We need a six-axis collaborative robot arm with a vacuum gripper. It lifts filled pouches from a belt and packs them into crates. The buyer rents packing cells to food and household-goods packers for seasonal peaks. The arms move from site to site, are remounted by people who did not build them, run two shifts and come back knocked and dusty. A depot fitter must be able to swap one joint with hand tools, and no link may go back on at a wrong angle. A missing pouch must not make the others fall.

The hirer's cabinet and stand already exist. The cell brings compressed air at 6 bar, 24 V and an IO-Link line to the foot.

The maker has turning, milling, grinding, sheet-metal, welding and electronics assembly. It buys castings, forgings, extrusions, mouldings, pressings, gears and motors from regular suppliers.

| Need | Target |
|---|---|
| Volume | 4,000 a year |
| Load at the tool face, gripper included | 10 kg |
| Pouches within that load | 6.5 kg or more, in four rows, 90 and 190 mm each side of centre |
| Reach, gripper pointing down | 1,300 mm |
| Speed | base and shoulder 120°/s, others 180°/s |
| Range | a full turn each way; elbow 150° each way |
| Repeatability | ±0.05 mm |
| Power lost at rest | load sinks 50 mm at most, then holds |
| Mass with gripper and valves | 45 kg at most, for two people to lift |
| Cabinet | 48 V DC, 350 W typical, 615 W at most |
| Protection | IP54 |
| Stand | 210 mm round; four M8 on a 170 mm circle; two 8 mm pins 120 mm apart, 10 mm off centre |
| Tool face | ISO 9409-1-50-4-M6 |
| Works cost, arm and gripper | €9,000 |

**Design reasoning**

**What full reach asks of the shoulder**

The shoulder decides the size of everything, so I start there. With the arm straight and the gripper down, the load hangs 612.7 + 571.55 + 119.85 = 1,304 mm out. Ten kilograms there ask 10 × 9.81 × 1.304 = 128 N m. The arm's own weight more than doubles that: I estimate 278 N m in all.

Weight in the links therefore costs torque. Steel tubes of the same wall would add about 4.5 kg and 22 N m, so the links are aluminium.

The elbow carries 68 N m from the load and about 50 from forearm, wrists and valves (11 kg at 0.46 m). Wrist 1 sees the load on a lever of √(120² + 217²) = 248 mm if its centre lies 100 mm below the tool face. That is 24 N m, and about 28 with the last wrist.

**Six joints from one layout**

Six purpose-made joints would each be a little lighter. One layout in three sizes lets all six share ball bearings, most brake parts, encoders and wire anchors, and needs only two kinds of drive board. The cost aim decides for the shared layout. Base and shoulder are 151 mm across, the elbow 120 and the wrists 91.

The gear has to be free of backlash. One arcminute of play at 1,304 mm is 0.38 mm, against the ±0.05 asked, which rules out ordinary planetary gears. I buy strain wave gears of ratio 101 with crossed roller bearings built in, and frameless motors.

| | Large | Medium | Small |
|---|---|---|---|
| Asked | 278 N m | about 118 | about 28 |
| Motor × 101 × 0.72 | 4 N m gives 291 | 2 gives 145 | 0.5 gives 36 |
| Gear, on average | 281 | 140 | 51 |
| I rate the joint at | 281 | 140 | 35 |
| Controller's limit | 330 | 150 | 54 |

The gears bear 433, 204 and 70 N m repeatedly, above those limits. At 120°/s the large motor turns 20 × 101 = 2,020 rpm, and the others 3,030. The large winding's back EMF then peaks near 36 V, under the 40 V at which the drive shuts off.

Full torque at full speed would take 281 × 2.09 / 0.72 = 816 W from a 615 W cabinet. The controller therefore plans each move within the supply.

Each motor shaft is hollow. A tube fixed to the output runs back through it, guards the wires and carries an absolute encoder. Its 19 bits are 0.016 mm at full reach.

**Holding the load when the power goes**

A pin that locked the rotor dead would send its whole shock through the gear. Instead the pin catches a four-armed star, which slips between two linings under disc springs. In the large joint 2 × 0.30 × 408 N × 13.55 mm gives 3.3 N m, or about 335 at the joint. With the highest friction I estimate 709 N m in the hardest stop, under the gear's momentary 841.

A spring raises the pin and a solenoid holds it down on about 1.5 W, so a dead supply always brakes. The price is free travel: up to a quarter turn of the motor, 0.9° at the joint, before an arm meets the pin.

**Links that fold past each other and come apart at a depot**

An elbow in one plane would stop when the tubes met. I put the upper tube 176 mm beside the base axis and step the forearm back 137. The bare tubes then pass with 137 − 55 − 42.5 = 39.5 mm between them.

The links are drawn 6061 tubes, 110 × 5 and 85 × 2.5 mm, bonded over 40 mm to turned ends and cross-pinned to keep the axes parallel. The hardest stops give 19 and 32 MPa in the walls where they are bored for the bond. A long cast link would need a large core, so of the arm's load-bearing links only the housings and the elbow bend are cast: A356, one core each, T6 before machining. Milling them from billet would cut away most of the metal, against the cost aim.

For a depot, a ring of bolts at each connection is slow and can be fitted a pitch out. On the two larger sizes, V-teeth carry the torque and a split clamp with two M5 screws closes them. One wide tooth and a dowel stop a half that is turned wrongly.

The wrists cannot have this. A clamp neck inside 91 mm leaves a 57 mm recess, and the output screws' heads need 60. They get eight radial M3 screws, one of them out of step. Turned by 45°, though, a half still takes six of them, so a 3 mm pin stands 1.5 mm out of the inner half, midway between two screws, and enters a notch in the outer one. A wrongly turned link stays 6 mm off, where no screw finds its thread.

The foot is turned and milled from 6061, 190 mm across. In the hardest shoulder stop, with the arm straight over a bolt, the M8 opposite sees about 709 / 0.17 = 4.2 kN.

**Pieces by the thousand**

- Output flanges are 7075, turned and milled, and hard anodised because a seal runs on them.
- Motor shafts are 42CrMo4 with ground seats; adapter plates are turned 6061.
- Heat sink plates are die cast in A380, with draft on their posts and bosses. Each takes heat from its board through a soft pad.
- Caps are PC-ABS, moulded with a slanted lip, and squeeze a foam gasket from 3 to 2 mm.
- Brake stars are blanked, hardened and ground, 24,000 a year.
- The gripper's carrier and the valve shelf are laser cut.

**Air to the cups**

Valves on the gripper would respond fastest, but their 2 kg or so would come off the payload. With 2.6 kg of gripper and rotary union, only about 5.4 kg would be left for pouches. On the forearm they leave 7.4 kg.

Four acetal rails carry five 34 mm cups each, one rail and one vacuum line to a row. At 0.6 bar a cup pulls at most 0.06 × 908 = 54 N. A small valve over each cup shuts while the cup is uncovered, so a missing pouch does not empty its row.

Four hoses and a sensor cable cross one wrist joint at a time: a loop round wrist 1, another round wrist 2, and a bought rotary union with a slip ring at wrist 3. The hose is 8 × 5 mm, thick in the wall so that tight loops stay open.

Inside the arm, 48 V and a data pair run from board to board. Each pole has two contacts and two wires, so 8 A is shared as 4 A each. The wires have a slack turn at every joint but the elbow, where they twist along the bend and the forearm tube. Their plugs pass the 13 mm wire tubes.

**Building and opening it**

A module is built from both ends. Stator, shaft, adapter plate, gear and output flange go in from the front. Brake, encoders, heat sink plate and board go in from the rear, with shims chosen for the brake springs and the encoder gap.

The arm then grows from the foot: seat the teeth, close the clamp, slide the rubber ring over it. Wires are plugged and tied before the caps go on. To swap a joint, the fitter removes the caps, unplugs the links and opens the connections on each side. On wrists 2 and 3 the strap of a hose mount is cut first.

**Check against the brief**

- **Load:** not shown yet. With the gripper down I estimate 278 of 281 N m. That margin is too thin for estimated weights, so the pieces must be weighed and the sum redone; if it fails, the links must get lighter or the large motor and gear stronger. With the tool pointing outward the shoulder needs about 290, over its rating and under its 330 limit, so that pose is for passing moves only.
- **Pouches:** 10 − 2.6 = 7.4 kg against 6.5, in the four rows asked for, provided the load above is confirmed. Whether a row keeps its grip with a cup uncovered depends on what the cup valves leak, and is to be tested.
- **Reach:** met, 1,304 mm against 1,300.
- **Speed:** met by motor speed and voltage, but not at full torque. 120 and 180°/s take 2,020 and 3,030 rpm, where the three windings' back EMF peaks at 36, 35 and 29 V, under the 40.
- **Range:** missed at the wrists, because of the hoses. The joints themselves turn 360° each way, and the elbow 165°. The wide gripper can hit the forearm or the hose holder, so paths must avoid them. Far out in the wrist ranges I expect the hoses to bend on 16 to 17 mm, where 40 is usual, so whether they stay open there is to be tested. Cells that work there every cycle will wear hoses sooner. A closed hose drops pouches, so both wrist loops must grow until no hose bends under 40 mm; I must lay out their lengths and holds anew for the whole range, and they will need more room beside the arm.
- **Repeatability:** to be tested.
- **Power loss:** missed so far. A quarter motor turn at shoulder, elbow and wrist 1 together lets the load sink 39 mm at worst, with the tool outward, before the pins catch. The stars then slip until the load has stopped, and with linings at their lowest friction that may take it past 50 mm. Once stopped it holds, with 335 N m at the shoulder against 290. Each drive board must keep enough charge to short its motor's windings when power fails at rest, so that the load creeps onto the pins; whether the slip then stays within 50 − 39 = 11 mm has to be worked out and tested.
- **Mass:** met, 38.1 kg of 45 by estimate.
- **Cabinet:** met by planning moves within 615 W; the typical 350 W is to be tested.
- **IP54:** to be tested. Lip seals, O-rings and gaskets close the joints.
- **Stand and tool face:** met. The 190 mm foot sits on the 210 mm stand, with four M8 on 170 mm and seats for 8 mm pins 120 mm apart, 10 off centre. The tool face has four M6 on 50 mm, a 63 mm spigot, a 31.5 mm recess and a 6 mm pin hole.
- **Joint swap:** hand tools suffice; the time is to be tested.
- **Two shifts and knocks:** not shown. The life of gears and bearings must be worked out from the packing cycle's torques and speeds, and the caps knocked in a trial.
- **Work beside people:** not shown. The forces of a contact must be worked out, held down by the controller's speed and torque limits, and measured before anyone shares the cell.
- **Works cost:** not costed; that must be done at 4,000 a year, against the €9,000, before release. The shared joint layout, cast housings and two kinds of drive board serve it.

I have not yet put the shorted windings or the longer hose loops into the model below. Both hold up its release.

design.py (build123d, millimetres) builds the pieces and their assembly, and ends with product, the parts list, where each made piece names the folder of its shop programs. Its other words: bodies: what moves as one, the first standing still; joins: how the copies of a body hold; joints: a tree, each at 0 in the pose drawn; stops: copies that meet at the end of a range; couples: gears, screws, belts and cables; followers: pushed along until they touch; springs: their two ends; order: each copy with the way it comes from, and how far; show: about six seconds of the product at work; stands: false if it is held, hung or bolted down; mounted: what a wall, door or bench holds; yearly: how many are made in a year; spec: the ratings, loads, sizes and flows of such a product; drives: what moves each axis; tools: tool points with their payload; harnesses: wires and cables with their ends, holds and runs, cut to length. Part 1 of 5:

FILE: design.py
"""Six-axis collaborative arm, 1300 mm reach and 10 kg payload, with a vacuum gripper for pouches."""
import functools
import math
from dataclasses import dataclass

from build123d import *


# ---------------------------------------------------------------- axes and pose
SHOULDER_HEIGHT = 180.7
UPPER_ARM = 612.7
FOREARM = 571.55
WRIST_1_OFFSET = 174.15
WRIST_2_OFFSET = 119.85
TOOL_OFFSET = 116.55
FOREARM_DIP = 30
GRIPPER_TURN = -45
RATIO = 101  # 200 and 202 teeth, flexspline held

# ---------------------------------------------------------------- fits and edges, on the radius
SLIP = 0.02
PRESS = 0.02
BEARING_FIT = 0.005  # k5, ground on the motor shafts
GLUE_LINE = 0.05
LEAD_IN = 0.5
EDGE_BREAK = 0.3  # on the cut edges of plates
REAMER_ROOM = 0.6
DRAFT = 2
CAST_FILLET = 2
CASTING_TEMPER = "T6"  # at the foundry, before machining: 540 C, hot water, aged at 155 C; yield 165 MPa at least
PITCH = {3: 0.5, 4: 0.7, 5: 0.8, 6: 1, 8: 1.25}
CLEARANCE = {3: 3.4, 4: 4.5, 5: 5.5, 6: 6.6}
CAP_HEAD = {3: (5.5, 2.5), 4: (7, 3), 5: (8.5, 4), 6: (10, 5), 8: (13, 6)}  # ISO 4762: head, key
G18, G18_PITCH = 9.728, 0.907  # ISO 228 G1/8

# ---------------------------------------------------------------- toothed clamp connection, heights from the middle of its flat ring
FLANK = 30
LIP_INSET, LIP_HEIGHT, LIP_DEPTH, NECK_ROOT = 11, 2.5, 3, 1.5
TOOTH_RING, PILOT_WALL, PILOT_TOP, PILOT_PLAY, GROOVE_FLOOR, RECESS, RECESS_CORNER = 3.5, 7, 3.7, 0.1, -1.3, 4.2, 1
KEY_DOWEL, KEY_HOLE = (3, 10, 5.5, 11.25), (3.3, 4.5)  # diameter, length, depth pressed in, angle; its hole in the toothed half
PILOT_SEAL = (1.3, 2.8)  # the two sides of the O-ring's groove
PILOT_RAMP = (1.7, 20)  # the cone that leads the O-ring in: height of its end, angle
POCKET_FACE, POCKET_FLOOR, TOOTH_ROOT, TOOTH_TIP = 0.6, -1, 0.9, -0.7
TOOTH_FLAT, KEY_TOOTH_FLAT, TOOTH_PLAY = 4, 6, 0.1
CLAMP_WIDTH, CLAMP_SPLIT, CLAMP_SCREW_INSET, CLAMP_SEAT, CLAMP_COUNTERBORE = 12, 3, 5.4, 6, 9
CLAMP_SCREW, CLAMP_THREAD_END, CLAMP_END_FLAT = (5, 20), 12, 1.8
CLAMP_WINDOW, CLAMP_WINDOW_AT, CLAMP_WINDOW_DEPTH = (16, 5), 10, 2  # its cutter's diameter and width; from the split; beyond the lip

# ---------------------------------------------------------------- screwed wrist connection, heights likewise
SLEEVE_BORE, SLEEVE_END = 39.5, 3.5
SPIGOT_BORE, SPIGOT_COLLAR = 34, 41.5
WRIST_SCREWS, WRIST_SCREW_AT, WRIST_SCREW, WRIST_KEY_SHIFT = 8, -1, (3, 10), 10
COUNTERSINK = 6.8  # ISO 10642 M3
WRIST_PIN = (3, 6, 41, 90)  # diameter, length, radius of its tip, angle
WRIST_NOTCH = (6, 38.4, 6.3)  # its cutter's diameter, radius of its middle, depth

# ---------------------------------------------------------------- motor shaft and wire tube, the same in every module
MOTOR_BEARING = (12.5, 14.4, 18.5, 7)  # 6805: bore, between the rings, outside, width
TUBE_BEARING = (7.5, 8.95, 12, 5)  # 6802
SHAFT_BORE, SHAFT_NOSE, SHAFT_FLATS, SHAFT_BODY, SHAFT_COLLAR = 8.5, 11, 20, 14, 15.5
BRAKE_SEAT, BRAKE_FLATS, HUB_SEAT = 11, 20.4, 10
BORE_RING, JOURNAL_RING, SHAFT_RING, RING_GAP = (16.8, 19.1, 1.5), (12, 13.75, 1.2), (9.6, 11.35, 1.2), 4  # snap rings SB 37, SW 25 and SW 20: bore, outside, thickness
BEARING_SUNK, SHAFT_RING_AT = 2.8, 10.9
FELT_BORE, FELT, GROMMET = 7.75, (10.5, 3.5), (9, 2.5)  # outside, thickness
GEAR_DOWEL, GEAR_DOWEL_PROUD, GEAR_DOWEL_HOLE = (3, 12), 2, 3.1
SHAFT_SEAL, SHAFT_SEAL_WIDTH, ADAPTER_HUB = 16, 4, 20.5
SEAL_RAMP = (11.75, 15)  # the cone that opens the seal's lip: smallest radius, angle
WIRE_TUBE, WIRE_TUBE_BORE, LINK_BUNDLE = 8, 6.5, 4.5
TUBE_SHIM = (7.55, 8.5, 0.9)  # the 6802's 17 mm abutment: bore, outside, middle thickness
DECK, DECK_LIP, DECK_HOLE, PRELOAD_SPRING, PRELOAD_STRIP, CUP_WALL, LUG = 9.5, 1.5, 16, 1, 0.4, 4, 5.5
STATOR_SHOULDER, AIR_GAP = 1.2, 0.5
LEAD_HOLE, LEAD_Y, WINDING_GAP = 12, -10, 2.5
LEAD_WINDOW, LEAD_WINDOW_AT = (24, 10), (35.5, -22)  # length and width; radius and angle

# ---------------------------------------------------------------- brake, encoders and board, heights above the motor's rear wall
FRICTION_WASHER, LINING, FRICTION_RADIUS, BRAKE_CONE = 1, 1, 16, 0.25  # the cone that is left in each fitted disc spring
STAR, STAR_AT, STAR_TIP, STAR_ROOT, STAR_WAIST, STAR_ARMS, STAR_ARM, STAR_LAND, STAR_BEVEL = 2, 3.35, 27.2, 16, 18.5, 4, 6, 2, 35
LINED_WASHER = FRICTION_WASHER + GLUE_LINE + LINING
BRAKE_AT, SPRINGS_AT, SPRING_FACE = STAR_AT - LINED_WASHER, STAR_AT + STAR + LINED_WASHER, 9.5
PIN_CIRCLE, PIN_ANGLE, PIN_STROKE = 30, 135, 2.5
PIN, PIN_COLLAR, PIN_COLLAR_AT, PIN_COLLAR_HEIGHT, PIN_FOOT, PIN_TOP, PIN_GUIDE = 5, 11, 0.6, 2.2, -11, 18, 11.5
PIN_SPRING, PIN_SPRING_WIRE, PIN_SPRING_FREE, PIN_POCKET, PIN_POCKET_DEPTH = 7, 0.5, 10.5, 7.5, 3.5
SOLENOID, SOLENOID_LENGTH, SOLENOID_THREAD, SOLENOID_AT, SOLENOID_NOSE, SOLENOID_HOLE = 15, 17, 10, 21, 15.5, 16
PLUNGER, PUSH_ROD, ARMATURE, POLE_FACE, COIL_OHMS = 16, 2.5, 7, 27, 24
MOTOR_HUB_AT, MOTOR_HUB_END, SHAFT_END, TUBE_END = 8.1, 13, 13.3, 25
CODE_RING = 1.5
MOTOR_RING, OUTPUT_RING = (22, 27, 12), (15.5, 21, 23.5)  # bore, outside, height of the seat
PULLER_THREADS = (13, 2, 3)  # circle, count, thread
MOTOR_HEAD_ANGLE, OUTPUT_HEAD_ANGLE, HEAD_SIZE, HEAD_GAP = 105, 160, (5, 8), 0.5
LEG_CIRCLE, LEG_ANGLES, LEG, LEG_BORE, LEG_FLOOR = 34.5, (80, 200, 280), 5.4, 3.7, 3
LEG_SPIGOT, LEG_SEAT, LEG_SCREW = (6, 1.5), 2, (3, 10)  # on two of the legs: diameter, length; depth of its seat
SINK_UNDER, SINK_TOP, SINK_HUB, SINK_HUB_ENDS, TUBE_BEARING_AT = 17, 19.5, 14.8, (14, 21), 15
BOSS, PAD_ANGLE, PAD_LENGTH, THERMAL_PAD, PAD_SQUEEZED = 3.6, 240, 26, 1.5, 1.2
WIRE_GUARD, WIRE_GUARD_END, WIRE_GUARD_ARC = (28, 30), 1, 100
WRIST_GUARD_ARC = 136  # nearly from leg to leg, because in the wrists the slack turn of the wires lies against it
TIE_POST, TIE_POST_OUT, TIE_POST_Y, TIE_POST_END = 2, 3.5, 10.5, 28
BOARD_AT, BOARD, BOARD_ANGLES, BOARD_BORE, BOARD_HOLE, SOCKET_PEG, PEG_SETBACK = 28.5, 1.6, (60, 180, 300), 9, 3.2, 3, 4.6
EDGE_SOCKET_Y, TUBE_SOCKET, BRAKE_SOCKET = 16, (25, 83), (-9, 27.5)  # mouths: link and motor; radius and angle; x and y
LINK_NETS = ("+48V", "GND", "BUS_A", "+48V", "GND", "BUS_B")  # Micro-Fit 2x3, by pin: two contacts and two wires share each pole

# ---------------------------------------------------------------- caps
CAP_WALL, CAP_OVER, CAP_DOME = 2, 0.4, 9
CAP_LIP, CAP_LIP_PLAY, CAP_LIP_DROP, CAP_LIP_RISE = 2.4, 0.9, 1.5, 4.2
CAP_RECESS, CAP_SCREW, CAP_WASHER, CAP_SPACERS = 4, (3, 6), (1.6, 3.5, 0.5), (6, 12, 16)
GASKET, GASKET_SQUEEZED, RING_STRETCH = 3, 2, 0.4


@dataclass(frozen=True)
class Board:
    """A drive board: its radius, the flat that the wires pass, its screw circle, and the cooled patch under its transistors."""
    name: str
    radius: float
    flat: float
    screw_circle: float
    pad_circle: float
    pad_width: float
    setback: float  # of the mouths of link and motor socket, from the flat


ARM_BOARD = Board("Arm", 47, 40, 43, 33, 18, 16)
WRIST_BOARD = Board("Wrist", 41, 29, 37, 30, 12, 10)


@dataclass(frozen=True)
class Size:
    """One size of joint module. Its axis is z with the output at -z, its side port is +x, and round sizes are radii."""
    name: str
    radius: float
    wall: float
    blend: float
    out: float  # axes' crossing to the middle of the output's flat ring
    ring: tuple  # flat ring: width, thickness
    rim: float  # height of the slanted rim on the axis
    slant: float
    crown: float
    cap_shape: tuple  # edge radius, lean of the crown, draft
    cap_circle: float
    cap_screws: tuple  # angle, spacer length
    spacer_at: float  # above the motor's rear wall
    teeth: int
    neck_wall: float  # of the toothed half of a clamp connection
    flange: float  # middle of the flat ring to the gear's face
    seal: tuple  # lip radius, width
    gear: float
    gear_length: float
    spline: tuple  # circular spline: pitch radius, outside, width
    race: tuple  # crossed roller bearing: pitch radius, width with the flexspline's flange, roller's half diagonal
    screw: int
    gear_screws: tuple  # circle, count, length
    output_screws: tuple
    adapter: float
    bulkhead: float
    stator: tuple  # bore, outside, stack, end winding
    brake: tuple  # disc spring: strip, free height, newtons as fitted
    deck: float  # top of the motor's rear wall
    board: Board

    front = property(lambda s: -s.out + s.ring[0] / 2 + 0.2)
    gear_face = property(lambda s: -s.out + s.flange)
    gear_back = property(lambda s: s.gear_face + s.gear_length)
    seat = property(lambda s: s.gear_back + s.adapter)
    bearing_back = property(lambda s: s.seat - BEARING_SUNK)
    bearing_front = property(lambda s: s.bearing_back - MOTOR_BEARING[3])
    seal_at = property(lambda s: s.bearing_front - 2 - SHAFT_SEAL_WIDTH)
    spring = property(lambda s: s.brake[0] + BRAKE_CONE)
    shim = property(lambda s: SPRING_FACE - SPRINGS_AT - 2 * s.spring)
    ceiling = property(lambda s: s.deck - DECK)
    stack_end = property(lambda s: s.ceiling - WINDING_GAP - s.stator[3])
    cam_start = property(lambda s: s.gear_face + 2.5)
    cam_end = property(lambda s: s.cam_start + s.spline[2])
    web = property(lambda s: -s.out + (RECESS if s.teeth else 2))
    screw_seat = property(lambda s: -s.out + (RECESS + s.screw if s.teeth else 4.5))
    counterbore = property(lambda s: CAP_HEAD[s.screw][0] + 0.5)
    dowel_depth = property(lambda s: GEAR_DOWEL[1] - s.adapter - GEAR_DOWEL_PROUD)
    shelf = property(lambda s: 2 * s.wall)  # the cast wall that carries a clamp connection's neck
    inside = property(lambda s: s.radius - s.wall)
    under_ring = property(lambda s: s.radius - s.ring[1])
    lip = property(lambda s: s.radius - LIP_INSET)
    neck = property(lambda s: s.lip - LIP_DEPTH)
    pilot = property(lambda s: s.neck - s.neck_wall)
    throat = property(lambda s: s.pilot - PILOT_WALL if s.teeth else SLEEVE_BORE)
    rim_plane = property(lambda s: Plane(Pos(0, 0, s.rim) * Rot(0, -s.slant, 0)))


LARGE = Size("Large", radius=75.5, wall=4.5, blend=13, out=88, ring=(13, 1.5), rim=58, slant=19, crown=91, cap_shape=(15, 5, 2.5), cap_circle=66.5,
             cap_screws=((30, 16), (90, 12), (150, 6), (210, 6), (270, 12), (330, 16)), spacer_at=BOARD_AT + BOARD,
             teeth=24, neck_wall=5.2, flange=16, seal=(61.5, 7), gear=71, gear_length=42, spline=(41, 55, 14), race=(56.5, 26, 3.5), screw=5,
             gear_screws=(66, 12, 40), output_screws=(50, 16, 30), adapter=5, bulkhead=9, stator=(29, 42.5, 40, 5), brake=(0.6, 1.5, 408), deck=38, board=ARM_BOARD)
MEDIUM = Size("Medium", radius=60, wall=4, blend=10, out=68.5, ring=(13, 1.5), rim=42, slant=22, crown=72.5, cap_shape=(12, 6, 5), cap_circle=51,
              cap_screws=((45, 16), (135, 6), (225, 6), (315, 16)), spacer_at=26.5,
              teeth=18, neck_wall=3.2, flange=15, seal=(46, 7), gear=55, gear_length=34, spline=(32, 42.5, 11), race=(43.5, 22, 2.5), screw=4,
              gear_screws=(51, 12, 35), output_screws=(38.5, 16, 25), adapter=4.5, bulkhead=8.5, stator=(29, 42.5, 18, 5), brake=(0.5, 1.25, 195), deck=26, board=ARM_BOARD)
SMALL = Size("Small", radius=45.5, wall=4, blend=10, out=66, ring=(10, 1.2), rim=32.5, slant=22.5, crown=58, cap_shape=(10, 5, 2.5), cap_circle=37,
             cap_screws=((60, 12), (180, 6), (300, 12)), spacer_at=BOARD_AT + BOARD,
             teeth=0, neck_wall=0, flange=11.5, seal=(32.5, 5), gear=40, gear_length=26.5, spline=(21.8, 30, 8), race=(31, 16, 1.5), screw=3,
             gear_screws=(37, 12, 25), output_screws=(27, 16, 20), adapter=3.5, bulkhead=6, stator=(19, 25, 14, 4), brake=(0.4, 1, 78), deck=11, board=WRIST_BOARD)
PORT_STEP, PORT_EDGE = 0.25, 0.75  # how much the side port, and its chamfered edge, are slimmer than the barrel
FLEX_FLANGE, FLEX_WALL, GEAR_PILOT, ADAPTER_PILOT, O_RING, O_RING_GROOVE, O_RING_WIDTH = 4, 0.5, 1.5, 2.8, 1, 0.8, 1.5

UPPER_ARM_Y = -2 * LARGE.out
FOREARM_Y = UPPER_ARM_Y + 2 * MEDIUM.out
SHORT_PORT = WRIST_2_OFFSET - SMALL.out
LONG_PORT = WRIST_1_OFFSET + FOREARM_Y - SMALL.out

# ---------------------------------------------------------------- foot
FOOT, FOOT_SKIRT, FOOT_CONE = 95, 16, 82
FOOT_TOP = SHOULDER_HEIGHT - LARGE.out
BOLT_CIRCLE, BOLT_HOLE, BOLT_COUNTERBORE, BOLT_SEAT, FOOT_BOLT = 85, 8.5, 14, 13, (8, 25)
BOLT_POCKET_FLOOR, BOLT_POCKET_APEX, BOLT_POCKET_ANGLE, BOLT_POCKET_CORNER = 21, 74.5, 100, 7.5
DOWEL, DOWEL_X, DOWEL_Y, DOWEL_DEPTH, DOWEL_SLOT = 8, -10, 60, 10, 13
FOOT_CEILING, FOOT_FLOOR, FOOT_DOME, FOOT_HOLE, FOOT_SEAL, GLAND_X = 56, 64, 47, 7, 8.5, 25
FOOT_HOLLOWS = ((87, 20), (82, 38), (76, FOOT_CEILING))  # radius, depth
FOOT_LOBE, DOWEL_LOBE, HOLLOW_CORNER, HOLLOW_BLEND = 13, 9, 11, 8
CABLE_NOTCH, BASE_CABLE, FERRITE, FERRITE_AT = 12, 7.5, (20, 26), -45  # ferrite: diameter and length, x
GLAND_THREAD, GLAND_PITCH, GLAND_STUD, GLAND_FLATS, GLAND_HEIGHT = 12, 1.5, 6, 14, 8
GLAND_PLATE, PLATE_SCREWS, PLATE_SCREW, FOOT_THREAD = (15, 4), [(-10, -6), (10, 6)], (3, 8), (3, 5)
GROMMET_TAIL, LEAD_TIE, LEAD_TIE_HEAD, LEAD_TIE_AT = (4.75, 3.5), (2.5, 1), (4, 4.5, 4), -82  # radius and length; width and thickness; x
EARTH_SCREW, EARTH_AT, EARTH_LUG = (3, 5), (22, -30, FOOT_FLOOR), 0.8
SPARE_THREADS = [(x, y) for x in (-11, 11) for y in (-20, 20)]
FOOT_THREADS = [(GLAND_X + x, y, FOOT_CEILING) for x, y in PLATE_SCREWS] + [(x, y, FOOT_CEILING) for x, y in SPARE_THREADS]

# ---------------------------------------------------------------- tubes and elbow bend
UPPER_TUBE, FOREARM_TUBE = (55, 5, 180), (42.5, 2.5, 270)  # radius, wall, angle of the cross pins
TUBE_LAP, TUBE_BORED, TUBE_END_WALL, TUBE_PIN = 40, 0.5, 4, (4, 8)
SHOULDER_END = (LARGE, UPPER_TUBE, 13, 34, 44)  # module, tube, heights where the flare starts and ends and where the tube begins
ELBOW_END = (MEDIUM, UPPER_TUBE, 10, 19, 28)
FOREARM_END = (MEDIUM, FOREARM_TUBE, 11, 32, 42)
WRIST_END = (SMALL, FOREARM_TUBE, 8, 16, 24)
UPPER_TUBE_LENGTH = UPPER_ARM - LARGE.out - MEDIUM.out - SHOULDER_END[4] - ELBOW_END[4]
FOREARM_TUBE_LENGTH = FOREARM - MEDIUM.out - SHORT_PORT - FOREARM_END[4] - WRIST_END[4]
BEND_RADIUS = MEDIUM.out - MEDIUM.ring[0] / 2

# ---------------------------------------------------------------- tool flange, heights above the tool face
TOOL_RADIUS, TOOL_STEP, TOOL_EDGE = 45, 6.5, 2
TOOL_SPIGOT, TOOL_RECESS, TOOL_RECESS_DEPTH, TOOL_CIRCLE, TOOL_THREAD, TOOL_PIN = 31.5, 15.75, 6.2, 25, (6, 9), 6  # ISO 9409-1-50-4-M6
TOOL_TOP = TOOL_OFFSET - SMALL.out
SENSOR_AT, SENSOR, SENSOR_HEIGHT, SENSOR_RIM, TOOL_GAP = 16.5, 38.5, 11, 4, 0.5
SENSOR_SCREWS, SENSOR_HUB_SCREWS = (35.5, 6, 3, 8), (21, 4, 4, 16)  # circle, count, thread, length
RIM_DOWEL, HUB_DOWEL = (3, 8, 4.5, 120), (4, 10, 5, 160)  # diameter, length, depth pressed in, angle of the first of two
DOWEL_FLOAT = 0.6
TOOL_SEAL_AT, TOOL_SEAL, TOOL_SEAL_GROOVE = 12, 2, (30.4, 2.5)
TOOL_BOARD, TOOL_BOARD_FLAT, TOOL_BOARD_CIRCLE, TOOL_BOARD_AT = 37, 20, 27, 34.5
TOOL_LINK_SOCKET, TOOL_IO_SOCKET, SENSOR_SOCKET = (17, 120), (17, 8), (15, -9)  # mouths: radius and angle; x and y
TOOL_TIE_AT, TOOL_TIE_SPAN, TOOL_TIE_HOLE = 3, 8, 3  # the link's tie goes through the board, beyond the axis
TOOL_NETS, SENSOR_NETS = ("AI2", "AI3", "DI1", "DI0", "+24V", "DO1", "DO0", "GND"), ("+3V3", "GND", "SCK", "MISO", "MOSI", "CS")
SOCKET_AT, SOCKET_FACE, SOCKET_RECESS, SOCKET_THREAD = 32, 42.5, (22, 18), 8  # recess: length round the housing, width
TOOL_PIN_AT = (TOOL_CIRCLE, 0)  # in line with the socket

# ---------------------------------------------------------------- gripper, depths below the tool face
CUPS, CUP_PITCH, RAIL_ROWS = 5, 70, (-190, -90, 90, 190)
UNION, UNION_RADIUS, UNION_HUB, UNION_BORE, UNION_SPIGOT, UNION_DOWEL = 40, 40, 30, 12.5, 4, 12  # rotary union
UNION_COLLAR, UNION_FOOT, UNION_GAP, UNION_HOLLOW = 2, 15, 0.5, 18
INLET_BLOCK, INLET_FACE, INLET_DEPTH, INLET_PITCH, INLET_LEAN = (76, 22, 21), 55, 17, 15, 12  # on the union's stator
OUTLET_REACH, OUTLET_ANGLES, SENSOR_OUTLET_ANGLE = 50, (200, 175, -5, 20), 70  # on its rotor, one for each row
TORQUE_ARM, TORQUE_ARM_WIDTH, TORQUE_ARM_EDGE, TORQUE_SCREW, TORQUE_SCREW_AT = 2, 44, 6, (4, 8), 11
STAY, STAY_HEIGHT, STAY_STRAP, STAY_STRAP_HEAD, STAY_STRAP_AT = (16, 24), 73, (4.8, 1.2), (5, 7, 8), 55.9  # above the tool face
CARRIER, CARRIER_WIDTH, CARRIER_BAR = 8, 90, 20
RAIL = (CUPS * CUP_PITCH - 20, 20, 25)
RAIL_SCREW, RAIL_THREAD, RAIL_SCREW_X, PORT_THREAD = (5, 20), 14, CUP_PITCH / 2, 7
CUP, CUP_HEIGHT, CUP_NECK, NIPPLE_HEX, NIPPLE_STEM, NIPPLE_BARB = 17, 28, 5, 4, 4, 4.8
HOSE, HOSE_BORE = 8, 5  # a thick wall, so that the tight loops stay open
FITTING_BORE, PUSH_IN, FITTING_HEX, EXTENSION = 6, 7, 7, 14  # push-in port: radius; hexagon: half across flats
FORK_HEIGHT, FORK_REACH, FORK_ANGLE = 10, 22, 30
ELBOW_STEM, ELBOW_REACH = 12, 20
CUP_HOSE, BLANKING_PLUG = 62, (10, 5)  # plug: lengths of stem and head
POUCH_SENSOR, POUCH_SENSOR_AT = (8, 1, 20), (RAIL_SCREW_X, 140)  # thread, pitch, half length

# ---------------------------------------------------------------- hose bundle over the wrists: places of its three holds, with its heading and rise in each
HOSE_BUNDLE, CLIP_WALL, CLIP_WIDTH, CLIP_POST, CLIP_THREAD = 20, 3, 8, 5, 8
SHELF_CLIP, SHELF_CLIP_WAY = (470, 18, 30), (30, 24)
HOLDER, HOLDER_CLIP, HOLDER_WAY = (18, 40), (0, 30, 108), (-112, -7)
HOLDER_STRAP_AT, MOUNT_TAIL = 55.9, 2
STATOR_TURN, BUNDLE_TIE, BUNDLE_RISE = -30, (26, 52), 65

# ---------------------------------------------------------------- valve block, along and above the forearm's axis
SADDLE_AT, SADDLE, SADDLE_TOP, SADDLE_SCREW_Y, SADDLE_SCREW = 335, (40, 110, 35), 55, 48, (6, 100)
SHELF, SHELF_FROM, SHELF_TO, SHELF_WIDTH = 6, 150, 480, 80
VALVE_FROM, VALVE, VALVE_FEET = 185, (215, 72, 88), 12
VALVE_SCREWS, VALVE_SCREW = [(x, y) for x in (205, 380) for y in (-30, 30)], (4, 16)
VALVE_OUTLETS, VALVE_OUTLET_Z = (-24, -8, 8, 24), 22
REGULATOR, REGULATOR_KNOB = 34, (11, 42)  # body; knob: radius, top
GAUGE = (13, 12)  # radius, depth
STOP_VALVE, STOP_VALVE_BALL, STOP_VALVE_HEX, STOP_VALVE_STEM, STEM_SQUARE, HANDLE = 36, 11, 8.5, 14, 5, (24, 7, 7)
INLET_ELBOW_TURN, SUPPLY_FORK_TURN = 105, 100
CONDUIT, STRAP, STRAP_HEIGHTS, FOREARM_STRAP_AT = 14, (7.6, 1.2), (352, 680), 130  # strap: width, thickness
STRAP_HEAD, SIDE_SCREW = (7, 10, 12), (4, 8)
SENSOR_CABLE, M8_SOCKET = 4.5, (4, 6)  # socket: radius, length
TIE_SLOT, TIE_SLOT_INSET = (9, 5), 10

UP = (Align.CENTER, Align.CENTER, Align.MIN)
DOWN = (Align.CENTER, Align.CENTER, Align.MAX)


# ================================================================ features that several pieces share
class Round(float):
    """A corner radius in a turned section; a plain number there is a chamfer."""


def tan(angle):
    return math.tan(math.radians(angle))


def polar(radius, angle, z=0):
    return (radius * math.cos(math.radians(angle)), radius * math.sin(math.radians(angle)), z)


def circle_of(radius, count, z=0, start=0):
    return [polar(radius, start + 360 * k / count, z) for k in range(count)]


def lifted(corners, rise):
    return [(r, z + rise, *edge) for r, z, *edge in corners]


def half_section(corners, plane=Plane.XZ):
    """The sketch of a turned piece through (radius, height) corners, each with its chamfer or Round."""
    area = sum(a[0] * b[1] - b[0] * a[1] for a, b in zip(corners, corners[1:] + corners[:1]))
    with BuildSketch(plane) as sketch:
        Polygon(*[corner[:2] for corner in corners][::1 if area > 0 else -1], align=None)
        for r, z, edge in (corner for corner in corners if len(corner) == 3):
            vertex = sketch.vertices().sort_by_distance((r, z, 0))[0]
            (fillet if isinstance(edge, Round) else chamfer)(vertex, float(edge))
    return sketch.sketch


def ring_section(bore, outside, low, high, edge=0):
    return [(r, z, edge)[:3 if edge else 2] for r, z in ((bore, low), (outside, low), (outside, high), (bore, high))]


def tapped_hole(thread, depth):
    """A blind thread with its tap drill three pitches deeper, down from each current location."""
    Cylinder(thread / 2, depth, align=DOWN, mode=Mode.SUBTRACT)
    Cylinder((thread - PITCH[thread]) / 2, depth + 3 * PITCH[thread], align=DOWN, mode=Mode.SUBTRACT)


def plain_hole(diameter, depth):
    Cylinder(diameter / 2, depth, align=DOWN, mode=Mode.SUBTRACT)


def lead_in(diameter, size=LEAD_IN):
    Cone(diameter / 2 - 0.1, diameter / 2 + size, size + 0.1, align=DOWN, mode=Mode.SUBTRACT)


def dowel_slot(place, diameter, depth):
    """A blind slot along the x of a place, down from it."""
    with BuildSketch(Plane(place)) as slot:
        SlotOverall(diameter + DOWEL_FLOAT, diameter + SLIP)
    extrude(slot.sketch, amount=-depth, mode=Mode.SUBTRACT)


def from_below(points):
    return [Pos(point) * Rot(180, 0, 0) for point in points]


def neck_root(s, side):
    """The fully rounded root of the groove behind a clamp lip."""
    return (s.lip - (s.ring[0] / 2 - LIP_HEIGHT) / tan(FLANK), side * s.ring[0] / 2, Round(NECK_ROOT))


def key_at(s, z):
    """The dowel that holds a wrongly turned half 4 mm off, so that the clamp does not go on."""
    return polar(s.pilot - PILOT_WALL / 2, KEY_DOWEL[3], z)


def socket_rim(s):
    """Corners of the receiving half of a connection, from its bore round to the foot of its neck."""
    if not s.teeth:
        return [(SLEEVE_BORE, SLEEVE_END, LEAD_IN), (s.under_ring, SLEEVE_END, 0.3), (s.under_ring, -s.ring[0] / 2)]
    pilot, root, (low, high) = s.pilot - PILOT_PLAY, s.pilot - O_RING_GROOVE, PILOT_SEAL
    return [(s.throat, PILOT_TOP), (pilot, PILOT_TOP, 0.3), (pilot, high), (root, high), (root, low), (pilot, low), (pilot, POCKET_FACE), (s.lip, POCKET_FACE),
            (s.lip, -LIP_HEIGHT), neck_root(s, -1)]


def toothed_rim(s):
    """Corners of the toothed half of a clamp connection, from the floor of its recess round to its lip."""
    end, angle = PILOT_RAMP
    return [(s.pilot, RECESS, Round(RECESS_CORNER)), (s.pilot, end), (s.pilot + (end - TOOTH_TIP) * tan(angle), TOOTH_TIP), (s.lip, TOOTH_TIP), (s.lip, LIP_HEIGHT)]


@functools.cache
def vee_ring(s, tip, play, start):
    """V-shaped ridges round a flange, pointing down to the height tip; the first is wider and clocks the connection."""
    with BuildPart() as ridges:
        for k in range(s.teeth):
            flat = (TOOTH_FLAT if k else KEY_TOOTH_FLAT) + play
            low, high = (flat / 2 + (z - TOOTH_TIP) / tan(FLANK) for z in (tip, TOOTH_ROOT + 0.2))
            with BuildSketch(Plane(polar(start, 360 * k / s.teeth), polar(1, 360 * k / s.teeth + 90), polar(1, 360 * k / s.teeth))):
                Polygon((-low, tip), (low, tip), (high, TOOTH_ROOT + 0.2), (-high, TOOTH_ROOT + 0.2), align=None)
        extrude(amount=s.lip + 1 - start)
    return ridges.part


@functools.cache
def tooth_gaps(s):
    with BuildPart() as gaps:
        revolve(half_section(ring_section(s.pilot - 0.5, s.lip + 0.5, TOOTH_TIP - 0.2, TOOTH_ROOT)))
        add(vee_ring(s, TOOTH_TIP - 0.3, 0, s.pilot - 2), mode=Mode.SUBTRACT)
    return gaps.part


@functools.cache
def tooth_pockets(s):
    with BuildPart() as pockets:
        revolve(half_section(ring_section(s.pilot - PILOT_PLAY, s.lip - TOOTH_RING, GROOVE_FLOOR, POCKET_FACE + 0.2)))
        add(vee_ring(s, POCKET_FLOOR, TOOTH_PLAY, s.pilot + 1))
    return pockets.part


def wrist_screw_places():
    """The first screw stands out of step, so that the holes match one way only."""
    angles = [360 * (k + 0.5) / WRIST_SCREWS + WRIST_KEY_SHIFT * (k == 0) for k in range(WRIST_SCREWS)]
    return [Rot(0, 0, angle) * Pos(SMALL.under_ring - 0.2, 0, WRIST_SCREW_AT) * Rot(0, 90, 0) for angle in angles]


# The tip of the pin that holds a wrongly turned half 6 mm off, midway between two screws.
WRIST_PIN_PLACE = Rot(0, 0, WRIST_PIN[3]) * Pos(WRIST_PIN[2], 0, WRIST_SCREW_AT) * Rot(0, 90, 0)


def finish_socket(s, place):
    """Pockets for the teeth, or countersunk holes for the wrist screws."""
    if s.teeth:
        add(place * tooth_pockets(s), mode=Mode.SUBTRACT)
        with Locations(place * Pos(key_at(s, PILOT_TOP))):
            plain_hole(KEY_DOWEL[0] - PRESS, KEY_DOWEL[2])
        return
    with Locations(*[place * screw * Pos(0, 0, 0.5) for screw in wrist_screw_places()]):
        plain_hole(CLEARANCE[WRIST_SCREW[0]], 7)
        Cone(0.5, COUNTERSINK / 2 + 0.46, COUNTERSINK / 2 - 0.04, align=DOWN, mode=Mode.SUBTRACT)
    with Locations(place * Pos(polar(WRIST_NOTCH[1], WRIST_PIN[3], SLEEVE_END))):
        plain_hole(WRIST_NOTCH[0], WRIST_NOTCH[2])


def finish_plug(s, place):
    """Teeth, or radial threads for the wrist screws."""
    if s.teeth:
        add(place * tooth_gaps(s), mode=Mode.SUBTRACT)
        with Locations(place), Locations(*from_below([key_at(s, RECESS)])):
            plain_hole(*KEY_HOLE)
        return
    with Locations(*[place * screw for screw in wrist_screw_places()]):
        plain_hole(WRIST_SCREW[0], s.under_ring - SPIGOT_BORE + 1)
    with Locations(place * WRIST_PIN_PLACE):
        plain_hole(WRIST_PIN[0] - PRESS, WRIST_PIN[2] - SPIGOT_BORE + 1)


def port_place(port):
    return Location(Plane((port, 0, 0), (0, 0, 1), (1, 0, 0)))


# ================================================================ joint housing
@functools.cache
def housing_skin(s, port, stock=0):
    """The outside of a housing: barrel and side port blended together, cut off at the slanted rim."""
    step = port - s.ring[0] / 2
    crotch = min(step - s.radius, 5)
    with BuildPart() as skin:
        Cylinder(s.radius, 4 * s.radius, rotation=(0, 0, 180))
        Cylinder(s.radius - PORT_STEP, 2 * s.radius, rotation=(0, 90, 0), align=UP)
        fillet([e for e in skin.edges() if e.geom_type not in (GeomType.LINE, GeomType.CIRCLE)], s.blend)
        relief = [(s.radius + 0.15, s.radius + 0.15, Round(crotch - 0.3)), (2 * s.radius, s.radius + 0.15), (2 * s.radius, 2 * s.radius), (s.radius + 0.15, 2 * s.radius)]
        revolve(half_section(relief, Plane.YX), Axis.X, mode=Mode.SUBTRACT)
        split(bisect_by=Plane.YZ.offset(step + stock), keep=Keep.BOTTOM)
        split(bisect_by=Plane.XY.offset(s.front - stock), keep=Keep.TOP)
        split(bisect_by=s.rim_plane.offset(stock), keep=Keep.BOTTOM)
    return skin.part


def housing_bore(s):
    """Seats of seal, gear, stator and rear bearing, from the output end inward"""
    stator, bearing = s.stator[1] + GLUE_LINE, MOTOR_BEARING[2]
    return [(s.gear, s.front, LEAD_IN), (s.gear, s.seat), (stator, s.seat, LEAD_IN), (stator, s.stack_end), (stator - STATOR_SHOULDER, s.stack_end),
            (stator - STATOR_SHOULDER, s.ceiling), (bearing, s.ceiling, LEAD_IN), (bearing, s.deck - DECK_LIP), (DECK_HOLE, s.deck - DECK_LIP), (DECK_HOLE, s.deck + 3)]


@functools.cache
def housing_room(s, port, stock=0):
    """The cored room round the motor cup, open to the cap and to the side port"""
    step, inside, floor, cup = port - s.ring[0] / 2, s.inside - 0.6, s.seat + s.bulkhead, s.stator[1] + CUP_WALL
    away = Plane((0, 0, 0), (-1, 0, 0), (0, 1, 0))
    shoulder = [(inside, step - s.shelf - 12), (inside - 6, step - s.shelf - 0.5), (s.throat, step - s.shelf)] if s.teeth else [(inside, step - 8), (s.throat, step - 3)]
    with BuildPart() as room:
        revolve(half_section([(0, 0), (inside, 0), *shoulder, (0, shoulder[-1][1])], Plane.ZX), Axis.X)
        revolve(half_section(ring_section(0, s.throat if s.teeth else s.throat - stock, shoulder[-1][1], port + 30), Plane.ZX), Axis.X)
        with Locations((0, 0, floor)):
            Cylinder(s.radius - 0.5, s.radius, align=DOWN, rotation=(0, 0, 180), mode=Mode.SUBTRACT)
        revolve(half_section([(0, floor), (s.inside, floor, Round(CAST_FILLET)), (s.inside, s.crown + 20), (0, s.crown + 20)], away))
        revolve(half_section([(0, s.seat), (cup + 3, s.seat), (cup + 3, floor), (cup, floor, Round(CAST_FILLET)), (cup, s.deck + stock), (0, s.deck + stock)]), mode=Mode.SUBTRACT)
        if cup < LEG_CIRCLE + LUG:
            reach = s.inside if s.inside < LEG_CIRCLE + 2 * LUG else LEG_CIRCLE + 1
            with BuildSketch(Plane.XY.offset(s.ceiling)):
                for length, angle in [(reach, angle) for angle in LEG_ANGLES] + [(PIN_CIRCLE, PIN_ANGLE)]:
                    SlotCenterPoint(polar(length / 2, angle)[:2], polar(length, angle)[:2], 2 * LUG)
            extrude(amount=DECK + stock, mode=Mode.SUBTRACT)
    return room.part


def port_section(s, port):
    step = port - s.ring[0] / 2
    foot = [(s.lip, step), (s.lip, step - 1), (s.throat, step - 1)] if s.teeth else [(s.throat, step)]
    return [*foot, *lifted(socket_rim(s), port)]


def port_chamfer(s, port):
    step = port - s.ring[0] / 2
    return [(s.radius + PORT_EDGE, step - 2 * PORT_EDGE), (s.radius - PORT_EDGE, step)]


def gear_dowel_at(s, z):
    """The dowel that turns adapter plate and gear to the housing's threads."""
    return (-s.gear_screws[0], 0, z)


def legs_at(z):
    return [polar(LEG_CIRCLE, angle, z) for angle in LEG_ANGLES]


LEAD_WINDOW_PLACE = Rot(0, 0, LEAD_WINDOW_AT[1]) * Pos(LEAD_WINDOW_AT[0], 0)
LEAD_HOLE_PLACE, LEAD_HOLE_DEPTH = Pos(SMALL.stator[1] + CUP_WALL + 1, LEAD_Y, SMALL.ceiling - WINDING_GAP) * Rot(0, 90, 0), 10


def make_housing(s, port):
    """The motor's plug goes ahead of its stator, out through a window in the rear wall or, in a wrist, a hole in that wall's corner."""
    with BuildPart() as housing:
        add(housing_skin(s, port))
        add(housing_room(s, port), mode=Mode.SUBTRACT)
        revolve(half_section([*port_chamfer(s, port), (s.radius + PORT_EDGE, port)], Plane.ZX), Axis.X, mode=Mode.SUBTRACT)
        revolve(half_section(port_section(s, port), Plane.ZX), Axis.X)
        revolve(half_section([(0, s.front - 1), (s.gear + 2, s.front - 1), (s.gear + 2, s.front), *housing_bore(s), (0, s.deck + 3)]), mode=Mode.SUBTRACT)
        finish_socket(s, port_place(port))
        with Locations(*circle_of(*s.gear_screws[:2], s.seat + s.bulkhead, 15)):
            plain_hole(s.screw, s.bulkhead)
        with Locations(*from_below([gear_dowel_at(s, s.seat)])):
            plain_hole(GEAR_DOWEL[0] - PRESS, s.dowel_depth)
        with Locations(*legs_at(s.deck)):
            plain_hole(LEG_SCREW[0], DECK)
        with Locations(*legs_at(s.deck)[::2]):
            plain_hole(LEG_SPIGOT[0], LEG_SEAT)
            plain_hole(LEG_SPIGOT[0] - 0.2, LEG_SEAT + REAMER_ROOM)
            lead_in(LEG_SPIGOT[0], 0.3)
        with Locations(polar(PIN_CIRCLE, PIN_ANGLE, s.deck)):
            plain_hole(PIN_POCKET, PIN_POCKET_DEPTH)
            plain_hole(PIN, PIN_GUIDE)
            with Locations((0, 0, -PIN_GUIDE)):
                Cone(0, PIN / 2, 0.3 * PIN, align=DOWN, mode=Mode.SUBTRACT)
        if s is SMALL:
            with Locations(LEAD_HOLE_PLACE):
                plain_hole(LEAD_HOLE, LEAD_HOLE_DEPTH)
                with Locations((0, 0, -LEAD_HOLE_DEPTH)):
                    Cone(0, LEAD_HOLE / 2, 0.3 * LEAD_HOLE, align=DOWN, mode=Mode.SUBTRACT)
        else:
            with BuildSketch(Plane.XY.offset(s.ceiling)), Locations(LEAD_WINDOW_PLACE):
                SlotOverall(*LEAD_WINDOW, rotation=90)
            extrude(amount=DECK, mode=Mode.SUBTRACT)
    return housing.part


# ================================================================ caps, gaskets and flat rings
def cap_seats(s):
    """Where each cap screw's head bears: on the floor of a recess, over a spacer on the heat sink plate."""
    return [polar(s.cap_circle, angle, s.deck + s.spacer_at + spacer + CAP_WALL) for angle, spacer in s.cap_screws]


def rim_outline(s, radius, rise):
    return s.rim_plane.offset(rise) * Face(Wire(Edge.make_ellipse(radius / math.cos(math.radians(s.slant)), radius))).moved(Pos(rise * tan(s.slant), 0))


def cap_dome(s, inset):
    """A barrel drafted from the rim, under a shallow crown that leans away from the side port."""
    (edge, lean, draft), dome = s.cap_shape, CAP_DOME * s.radius
    with BuildPart() as cap:
        loft([rim_outline(s, s.radius + CAP_OVER - inset - rise * tan(draft), rise) for rise in (-30, 80)], ruled=True)
        with Locations(Pos(0, 0, s.crown) * Rot(0, -lean, 0) * Pos(0, 0, -dome)):
            Sphere(dome - inset, rotation=(90, 0, 0), mode=Mode.INTERSECT)
        fillet(cap.faces().filter_by(GeomType.SPHERE).edges(), edge - inset)
    return cap.part


@functools.cache
def cap_outside(s):
    with BuildPart() as cap:
        add(cap_dome(s, 0))
        split(bisect_by=s.rim_plane.offset(1), keep=Keep.TOP)
        bead = ((CAP_LIP, -CAP_LIP_DROP), (CAP_LIP - 0.05, CAP_LIP_RISE - 1.4), (CAP_LIP - 0.6, CAP_LIP_RISE - 0.5), (CAP_OVER + 0.5, CAP_LIP_RISE))
        loft([rim_outline(s, s.radius + over, rise) for over, rise in bead], ruled=True)
        for seat, (angle, _) in zip(cap_seats(s), s.cap_screws):
            with BuildSketch(Plane(seat, polar(1, angle), (0, 0, 1))), Locations((6, 0)):
                SlotCenterToCenter(12, 2 * CAP_RECESS)
            extrude(amount=15, taper=-DRAFT, mode=Mode.SUBTRACT)
    return cap.part


@functools.cache
def cap_room(s):
    """The inside of a cap, with a boss under each recess and the seat of the gasket"""
    with BuildPart() as room:
        add(cap_dome(s, CAP_WALL + 0.4))
        for (x, y, z), (angle, _) in zip(cap_seats(s), s.cap_screws):
            with BuildSketch(Plane((x, y, z - CAP_WALL), polar(1, angle), (0, 0, 1))), Locations((6, 0)):
                SlotCenterToCenter(12, 2 * (CAP_RECESS + 1.3))
            extrude(amount=20, taper=-DRAFT, mode=Mode.SUBTRACT)
        split(bisect_by=s.rim_plane, keep=Keep.TOP)
        loft([rim_outline(s, s.radius + CAP_LIP_PLAY + 0.2, -CAP_LIP_DROP - 1), rim_outline(s, s.radius + CAP_LIP_PLAY, GASKET_SQUEEZED)], ruled=True)
        with Locations(*cap_seats(s)):
            Cylinder(CLEARANCE[3] / 2, CAP_WALL + 0.5, align=DOWN)
    return room.part


def make_cap(s):
    with BuildPart() as cap:
        add(cap_outside(s))
        add(cap_room(s), mode=Mode.SUBTRACT)
    return cap.part


def gasket_axes(s):
    return [(radius / math.cos(math.radians(s.slant)), radius) for radius in (s.radius, s.inside)]


def make_gasket(s):
    """Closed-cell foam, which the cap squeezes by a third"""
    outer, inner = gasket_axes(s)
    with BuildPart() as gasket:
        with BuildSketch():
            Ellipse(*outer)
            Ellipse(*inner, mode=Mode.SUBTRACT)
        extrude(amount=GASKET)
    return gasket.part


def make_ring(bore, outside, height):
    """Any plain ring: a washer, a tie, a coil spring's envelope."""
    with BuildPart() as ring:
        revolve(half_section(ring_section(bore, outside, 0, height)))
    return ring.part


def make_wave_spring(bore, outside, fitted, strip):
    """A washer with four waves, drawn a tenth into each of its seats."""
    step = (bore + outside) / 4
    wave = [(k * step, -0.1 if k % 2 else fitted + 0.1 - strip) for k in range(-4, 5)]
    with BuildPart() as spring:
        with BuildSketch(Plane.XZ):
            with BuildLine():
                under, over = (Spline([(x, z + rise) for x, z in wave], tangents=[(1, 0), (1, 0)]) for rise in (0, strip))
                add([under, over])
                Line(under @ 0, over @ 0)
                Line(under @ 1, over @ 1)
            make_face()
        extrude(amount=outside + 1, both=True)
        revolve(half_section(ring_section(bore, outside, -1, fitted + 1)), mode=Mode.INTERSECT)
    return spring.part


def make_disc_spring(s):
    """Two in series squeeze the brake star between its washers, on the flat top of their force curve. Each is drawn a tenth into its seats."""
    strip = s.brake[0]
    bore, outside, low, high = BRAKE_SEAT + 0.2, FRICTION_RADIUS - 0.5, -0.1, s.spring + 0.1
    with BuildPart() as spring:
        revolve(half_section([(outside, low), (outside, low + strip), (bore, high), (bore, high - strip)]))
    return spring.part


WASHER_BORE, WASHER_FLATS = BRAKE_SEAT + 0.05, BRAKE_FLATS + 0.2


def make_friction_washer():
    """It backs a bonded lining. Two flats key it to the motor shaft, so that only the star slips."""
    with BuildPart() as washer:
        Cylinder(FRICTION_RADIUS, FRICTION_WASHER, align=UP)
        with BuildSketch():
            Circle(WASHER_BORE)
            Rectangle(2 * FRICTION_RADIUS, WASHER_FLATS, mode=Mode.INTERSECT)
        extrude(amount=FRICTION_WASHER, mode=Mode.SUBTRACT)
    return washer.part


def make_snap_ring(bore, outside, thickness):
    with BuildPart() as ring:
        revolve(half_section(ring_section(bore, outside, 0, thickness)))
        with Locations((outside, 0, 0)):
            Box(outside, RING_GAP, 3 * thickness, mode=Mode.SUBTRACT)
    return ring.part


def make_wire_grommet():
    """It rounds the wire tube's mouth and leaves the whole bore free for a link's plug."""
    outside, thickness = GROMMET
    with BuildPart() as grommet:
        revolve(half_section([(WIRE_TUBE_BORE, 0, Round(2)), (outside + 0.1, 0), (outside + 0.1, thickness, 0.4), (WIRE_TUBE_BORE, thickness)]))
    return grommet.part


ANCHOR_GRIP = (TUBE_END - 3, TUBE_END)


def make_wire_anchor():
    """A slit grommet that snaps into the board. It grips the wires on the axis, so that their twist ends here and not at the plug."""
    (low, high), grip, nose, top = ANCHOR_GRIP, LINK_BUNDLE / 2, WIRE_TUBE_BORE - 1.5, BOARD_AT + BOARD
    with BuildPart() as anchor:
        revolve(half_section([(grip, low, LEAD_IN), (nose, low, LEAD_IN), (nose, high + 1), (BOARD_BORE - 1, high + 1), (BOARD_BORE + 0.6, BOARD_AT), (BOARD_BORE + 0.1, BOARD_AT),
                              (BOARD_BORE + 0.1, top), (BOARD_BORE + 1, top), (BOARD_BORE + 1, top + 0.8), (grip, top + 0.8, Round(top + 0.8 - high))]))
        with Locations(Rot(0, 0, TUBE_SOCKET[1]) * Pos(-BOARD_BORE, 0, top)):
            Box(2 * BOARD_BORE, 0.2, 2 * top, mode=Mode.SUBTRACT)
    return anchor.part


def make_flat_ring(s):
    with BuildPart() as ring:
        revolve(half_section(ring_section(s.under_ring - RING_STRETCH, s.radius, -s.ring[0] / 2, s.ring[0] / 2)))
    return ring.part


SLIDE_RING = (SPIGOT_COLLAR + 0.1, SMALL.under_ring - 0.1, 1.5)


def make_slide_ring():
    return make_ring(*SLIDE_RING)


# ================================================================ clamps
def clamp_section(s):
    bore, root = s.neck + 0.9, s.lip + 0.5
    mouth, floor = (LIP_HEIGHT + (s.lip - r) * tan(FLANK) + 0.01 for r in (bore, root))
    half = CLAMP_WIDTH / 2
    return [(bore, -half, 0.3), (s.under_ring, -half, 0.3), (s.under_ring, half, 0.3), (bore, half, 0.3), (bore, mouth), (root, floor), (root, -floor), (bore, -mouth)]


def clamp_screw_places(s):
    return [Pos(side * (s.under_ring - CLAMP_SCREW_INSET), CLAMP_SEAT, 0) * Rot(-90, 0, 0) for side in (1, -1)]


def clamp_windows(s):
    """Middles of the two cuts that open the groove's root into the counterbores, where it would run out to a feather edge."""
    radius = s.lip + CLAMP_WINDOW_DEPTH - CLAMP_WINDOW[0] / 2
    return [(side * math.sqrt(radius ** 2 - CLAMP_WINDOW_AT ** 2), CLAMP_WINDOW_AT) for side in (1, -1)]


def make_clamp_half(s, tapped):
    with BuildPart() as half:
        revolve(half_section(clamp_section(s)))
        split(bisect_by=Plane.ZX.offset(CLAMP_SPLIT / 2), keep=Keep.TOP)
        Box(2 * (s.under_ring - CLAMP_END_FLAT), 2 * s.radius, 2 * CLAMP_WIDTH, mode=Mode.INTERSECT)
        with Locations(*clamp_screw_places(s)):
            Cylinder((CLAMP_SCREW[0] if tapped else CLEARANCE[CLAMP_SCREW[0]]) / 2, s.radius, mode=Mode.SUBTRACT)
            with Locations((0, 0, CLAMP_THREAD_END - CLAMP_SEAT if tapped else 0)):
                Cylinder(CLAMP_COUNTERBORE / 2, s.radius, align=UP, mode=Mode.SUBTRACT)
        if not tapped:
            with Locations(*clamp_windows(s)):
                Cylinder(CLAMP_WINDOW[0] / 2, CLAMP_WINDOW[1], mode=Mode.SUBTRACT)
    return half.part

# ================================================================ inside a module
def output_flange_section(s):
    tube = TUBE_BEARING[0]
    if s.teeth:
        rim = lifted([*toothed_rim(s), (s.neck, LIP_HEIGHT + LIP_DEPTH * tan(FLANK), Round(NECK_ROOT))], -s.out)  # the neck runs on as the seal's track
    else:
        end, collar = -s.out - s.ring[0] / 2, -s.out + SLEEVE_END
        rim = [(SPIGOT_BORE, s.web, Round(RECESS_CORNER)), (SPIGOT_BORE, end, 0.3), (SLEEVE_BORE - SLIP, end, LEAD_IN),
               (SLEEVE_BORE - SLIP, collar), (SPIGOT_COLLAR, collar), (SPIGOT_COLLAR, s.front - 0.4), (s.seal[0], s.front - 0.4, Round(RECESS_CORNER))]
    pilot = s.spline[0] + 0.2 - SLIP
    return [(GROMMET[0], s.web, 0.3), *rim, (s.seal[0], s.gear_face, LEAD_IN), (pilot, s.gear_face), (pilot, s.gear_face + GEAR_PILOT, LEAD_IN),
            (FELT[0], s.gear_face + GEAR_PILOT), (FELT[0], s.gear_face), (tube - PRESS, s.gear_face, 0.2), (tube - PRESS, s.web + GROMMET[1]), (GROMMET[0], s.web + GROMMET[1])]


def make_output_flange(s):
    with BuildPart() as flange:
        revolve(half_section(output_flange_section(s)))
        finish_plug(s, Pos(0, 0, -s.out))
        with Locations(*circle_of(*s.output_screws[:2], s.gear_face)):
            plain_hole(CLEARANCE[s.screw], s.gear_face - s.web)
        with Locations(*circle_of(*s.output_screws[:2], s.screw_seat)):
            plain_hole(s.counterbore, s.screw_seat + s.out)
    return flange.part


def wire_tube_section(s):
    seat, low, high = TUBE_BEARING[0] + BEARING_FIT, s.gear_face, s.deck + TUBE_BEARING_AT - TUBE_SHIM[2]
    return [(WIRE_TUBE_BORE, s.web + GROMMET[1] + 0.2), (seat, s.web + GROMMET[1] + 0.2, 0.4), (seat, low), (WIRE_TUBE, low), (WIRE_TUBE, high), (seat, high),
            (seat, s.deck + TUBE_END, 0.3), (WIRE_TUBE_BORE, s.deck + TUBE_END, 0.3)]


def make_wire_tube(s):
    with BuildPart() as tube:
        revolve(half_section(wire_tube_section(s)))
    return tube.part


def adapter_section(s):
    """It centres on the gear. Each ring of its bearing lies between a shoulder and a snap ring, and takes the wave generator's thrust both ways."""
    bearing, groove = MOTOR_BEARING[2] - 2 * BEARING_FIT, s.bearing_back + BORE_RING[2] + 0.1  # N7
    pilot, nose = s.race[0] + 0.5 - SLIP, s.seal_at
    return [(bearing, s.seat, 0.3), (bearing, groove), (BORE_RING[1], groove), (BORE_RING[1], s.bearing_back), (bearing, s.bearing_back),
            (bearing, s.bearing_front), (SHAFT_SEAL - 1, s.bearing_front), (SHAFT_SEAL - 1, nose + SHAFT_SEAL_WIDTH),
            (SHAFT_SEAL, nose + SHAFT_SEAL_WIDTH), (SHAFT_SEAL, nose, LEAD_IN), (ADAPTER_HUB, nose, LEAD_IN), (ADAPTER_HUB, s.gear_back - ADAPTER_PILOT),
            (pilot, s.gear_back - ADAPTER_PILOT, 0.3), (pilot, s.gear_back), (s.gear - 2 * PILOT_PLAY, s.gear_back, 0.3), (s.gear - 2 * PILOT_PLAY, s.seat, LEAD_IN)]


def make_adapter_plate(s):
    with BuildPart() as plate:
        revolve(half_section(adapter_section(s)))
        with Locations(*circle_of(*s.gear_screws[:2], s.seat, 15)):
            plain_hole(CLEARANCE[s.screw], s.adapter)
        with Locations(gear_dowel_at(s, s.seat)):
            plain_hole(GEAR_DOWEL_HOLE, s.adapter)
        revolve(half_section(o_ring_groove(o_ring_circles(s)[1], s.gear_back)), mode=Mode.SUBTRACT)
    return plate.part


SHAFT_SEATS = (SHAFT_NOSE + PRESS, MOTOR_BEARING[0] + BEARING_FIT, HUB_SEAT + PRESS)


def motor_shaft_section(s, stock=0):
    nose, journal, hub = (seat + stock for seat in SHAFT_SEATS)
    low, high = s.deck + SHAFT_RING_AT - 0.1, s.deck + SHAFT_RING_AT + SHAFT_RING[2]
    groove, (ramp, slope) = s.bearing_front - JOURNAL_RING[2] - 0.1, SEAL_RAMP
    return [(SHAFT_BORE, s.cam_start), (nose, s.cam_start, LEAD_IN + stock), (nose, s.cam_end), (ramp, s.cam_end), (journal, s.cam_end + (journal - ramp) / tan(slope)),
            (journal, groove), (JOURNAL_RING[0], groove), (JOURNAL_RING[0], s.bearing_front), (journal, s.bearing_front), (journal, s.bearing_back),
            (SHAFT_BODY - SLIP, s.bearing_back, 0.3), (SHAFT_BODY - SLIP, s.stack_end), (SHAFT_COLLAR, s.stack_end), (SHAFT_COLLAR, s.stack_end + 3), (SHAFT_BODY, s.stack_end + 3),
            (SHAFT_BODY, s.ceiling), (journal, s.ceiling), (journal, s.deck + BRAKE_AT, 0.3 + stock), (BRAKE_SEAT - 0.05, s.deck + BRAKE_AT), (BRAKE_SEAT - 0.05, s.deck + MOTOR_HUB_AT),
            (hub, s.deck + MOTOR_HUB_AT), (hub, low), (SHAFT_RING[0], low), (SHAFT_RING[0], high), (hub, high), (hub, s.deck + SHAFT_END, 0.3 + stock), (SHAFT_BORE, s.deck + SHAFT_END, LEAD_IN)]


def make_motor_shaft(s):
    with BuildPart() as shaft:
        revolve(half_section(motor_shaft_section(s)))
        with Locations(*[(0, side * (SHAFT_FLATS / 2 + 2), s.cam_end) for side in (1, -1)]):
            Box(2 * SHAFT_NOSE, 4, s.spline[2], align=DOWN, mode=Mode.SUBTRACT)
        with Locations(*[(0, side * (BRAKE_FLATS / 2 + 2), s.deck + BRAKE_AT) for side in (1, -1)]):
            Box(2 * BRAKE_SEAT, 4, SHAFT_END, align=UP, mode=Mode.SUBTRACT)
    return shaft.part


def make_wave_generator(s):
    """Two flats in its bore take the drive."""
    outside = s.spline[0] - FLEX_WALL - 0.05
    with BuildPart() as cam:
        with BuildSketch(Plane.XY.offset(s.cam_start)):
            Circle(outside)
        extrude(amount=s.spline[2])
        with BuildSketch(Plane.XY.offset(s.cam_start)):
            Circle(SHAFT_NOSE)
            Rectangle(3 * SHAFT_NOSE, SHAFT_FLATS + 0.04, mode=Mode.INTERSECT)
        extrude(amount=s.spline[2], mode=Mode.SUBTRACT)
        with Locations((0, 0, s.cam_end)):
            lead_in(2 * SHAFT_NOSE, 0.3)
        for z in (s.cam_start, s.cam_end - 1.5):
            revolve(half_section(ring_section(0.8 * outside, 0.94 * outside, z, z + 1.5)), mode=Mode.SUBTRACT)
    return cam.part


def o_ring_circles(s):
    """Middle radius of the O-rings in the faces of circular spline and adapter plate."""
    return math.ceil(s.spline[0]) + 2, s.race[0] + 2.5


def o_ring_groove(circle, face):
    return ring_section(circle - O_RING_WIDTH / 2, circle + O_RING_WIDTH / 2, face, face + O_RING_GROOVE)


def make_flexspline(s):
    pitch, under = s.spline[0], s.gear_back - FLEX_FLANGE
    with BuildPart() as hat:
        revolve(half_section([(pitch - FLEX_WALL, s.cam_start), (pitch, s.cam_start), (pitch, under), (s.gear - SLIP, under), (s.gear - SLIP, s.gear_back, 0.3),
                              (s.race[0] + 0.5, s.gear_back, LEAD_IN), (s.race[0] + 0.5, under + FLEX_WALL), (pitch - FLEX_WALL, under + FLEX_WALL)]))
        with Locations(gear_dowel_at(s, s.gear_back)):
            plain_hole(GEAR_DOWEL_HOLE, FLEX_FLANGE)
        with Locations(*circle_of(*s.gear_screws[:2], s.gear_back, 15)):
            plain_hole(CLEARANCE[s.screw], FLEX_FLANGE)
    return hat.part


def make_circular_spline(s):
    pitch, outside, width = s.spline
    with BuildPart() as spline:
        revolve(half_section(ring_section(pitch + 0.2, outside, s.gear_face, s.gear_face + width, 0.4)))
        revolve(half_section(o_ring_groove(o_ring_circles(s)[0], s.gear_face)), mode=Mode.SUBTRACT)
        with Locations(*circle_of(*s.output_screws[:2], s.gear_face + width)):
            plain_hole(CLEARANCE[s.screw], width)
    return spline.part


def raceway(s, play):
    """The V that the crossed rollers run in."""
    radius, _, roller = s.race
    middle = (s.gear_face + s.spline[2] + s.gear_back - FLEX_FLANGE) / 2
    return [(radius + play, middle - roller), (radius + play + roller, middle), (radius + play, middle + roller)]


def make_inner_race(s):
    """Inner ring of the crossed roller bearing, with its rollers as a ridge"""
    low, high = s.gear_face + s.spline[2], s.gear_back - FLEX_FLANGE - 1
    with BuildPart() as race:
        revolve(half_section([(s.spline[0] + 1.2, low), (s.race[0], low), *raceway(s, 0), (s.race[0], high), (s.spline[0] + 1.2, high)]))
        with Locations(*circle_of(*s.output_screws[:2], low + 2.2 * s.screw)):
            plain_hole(s.screw, 2.2 * s.screw)
    return race.part


def make_outer_race(s):
    low, high = s.gear_back - s.race[1], s.gear_back - FLEX_FLANGE
    with BuildPart() as race:
        revolve(half_section([(s.gear - SLIP, low, 0.3), (s.race[0] + 0.04, low), *raceway(s, 0.04), (s.race[0] + 0.04, high), (s.gear - SLIP, high)]))
        with Locations(*circle_of(*s.gear_screws[:2], high, 15)):
            plain_hole(CLEARANCE[s.screw], high - low)
    return race.part
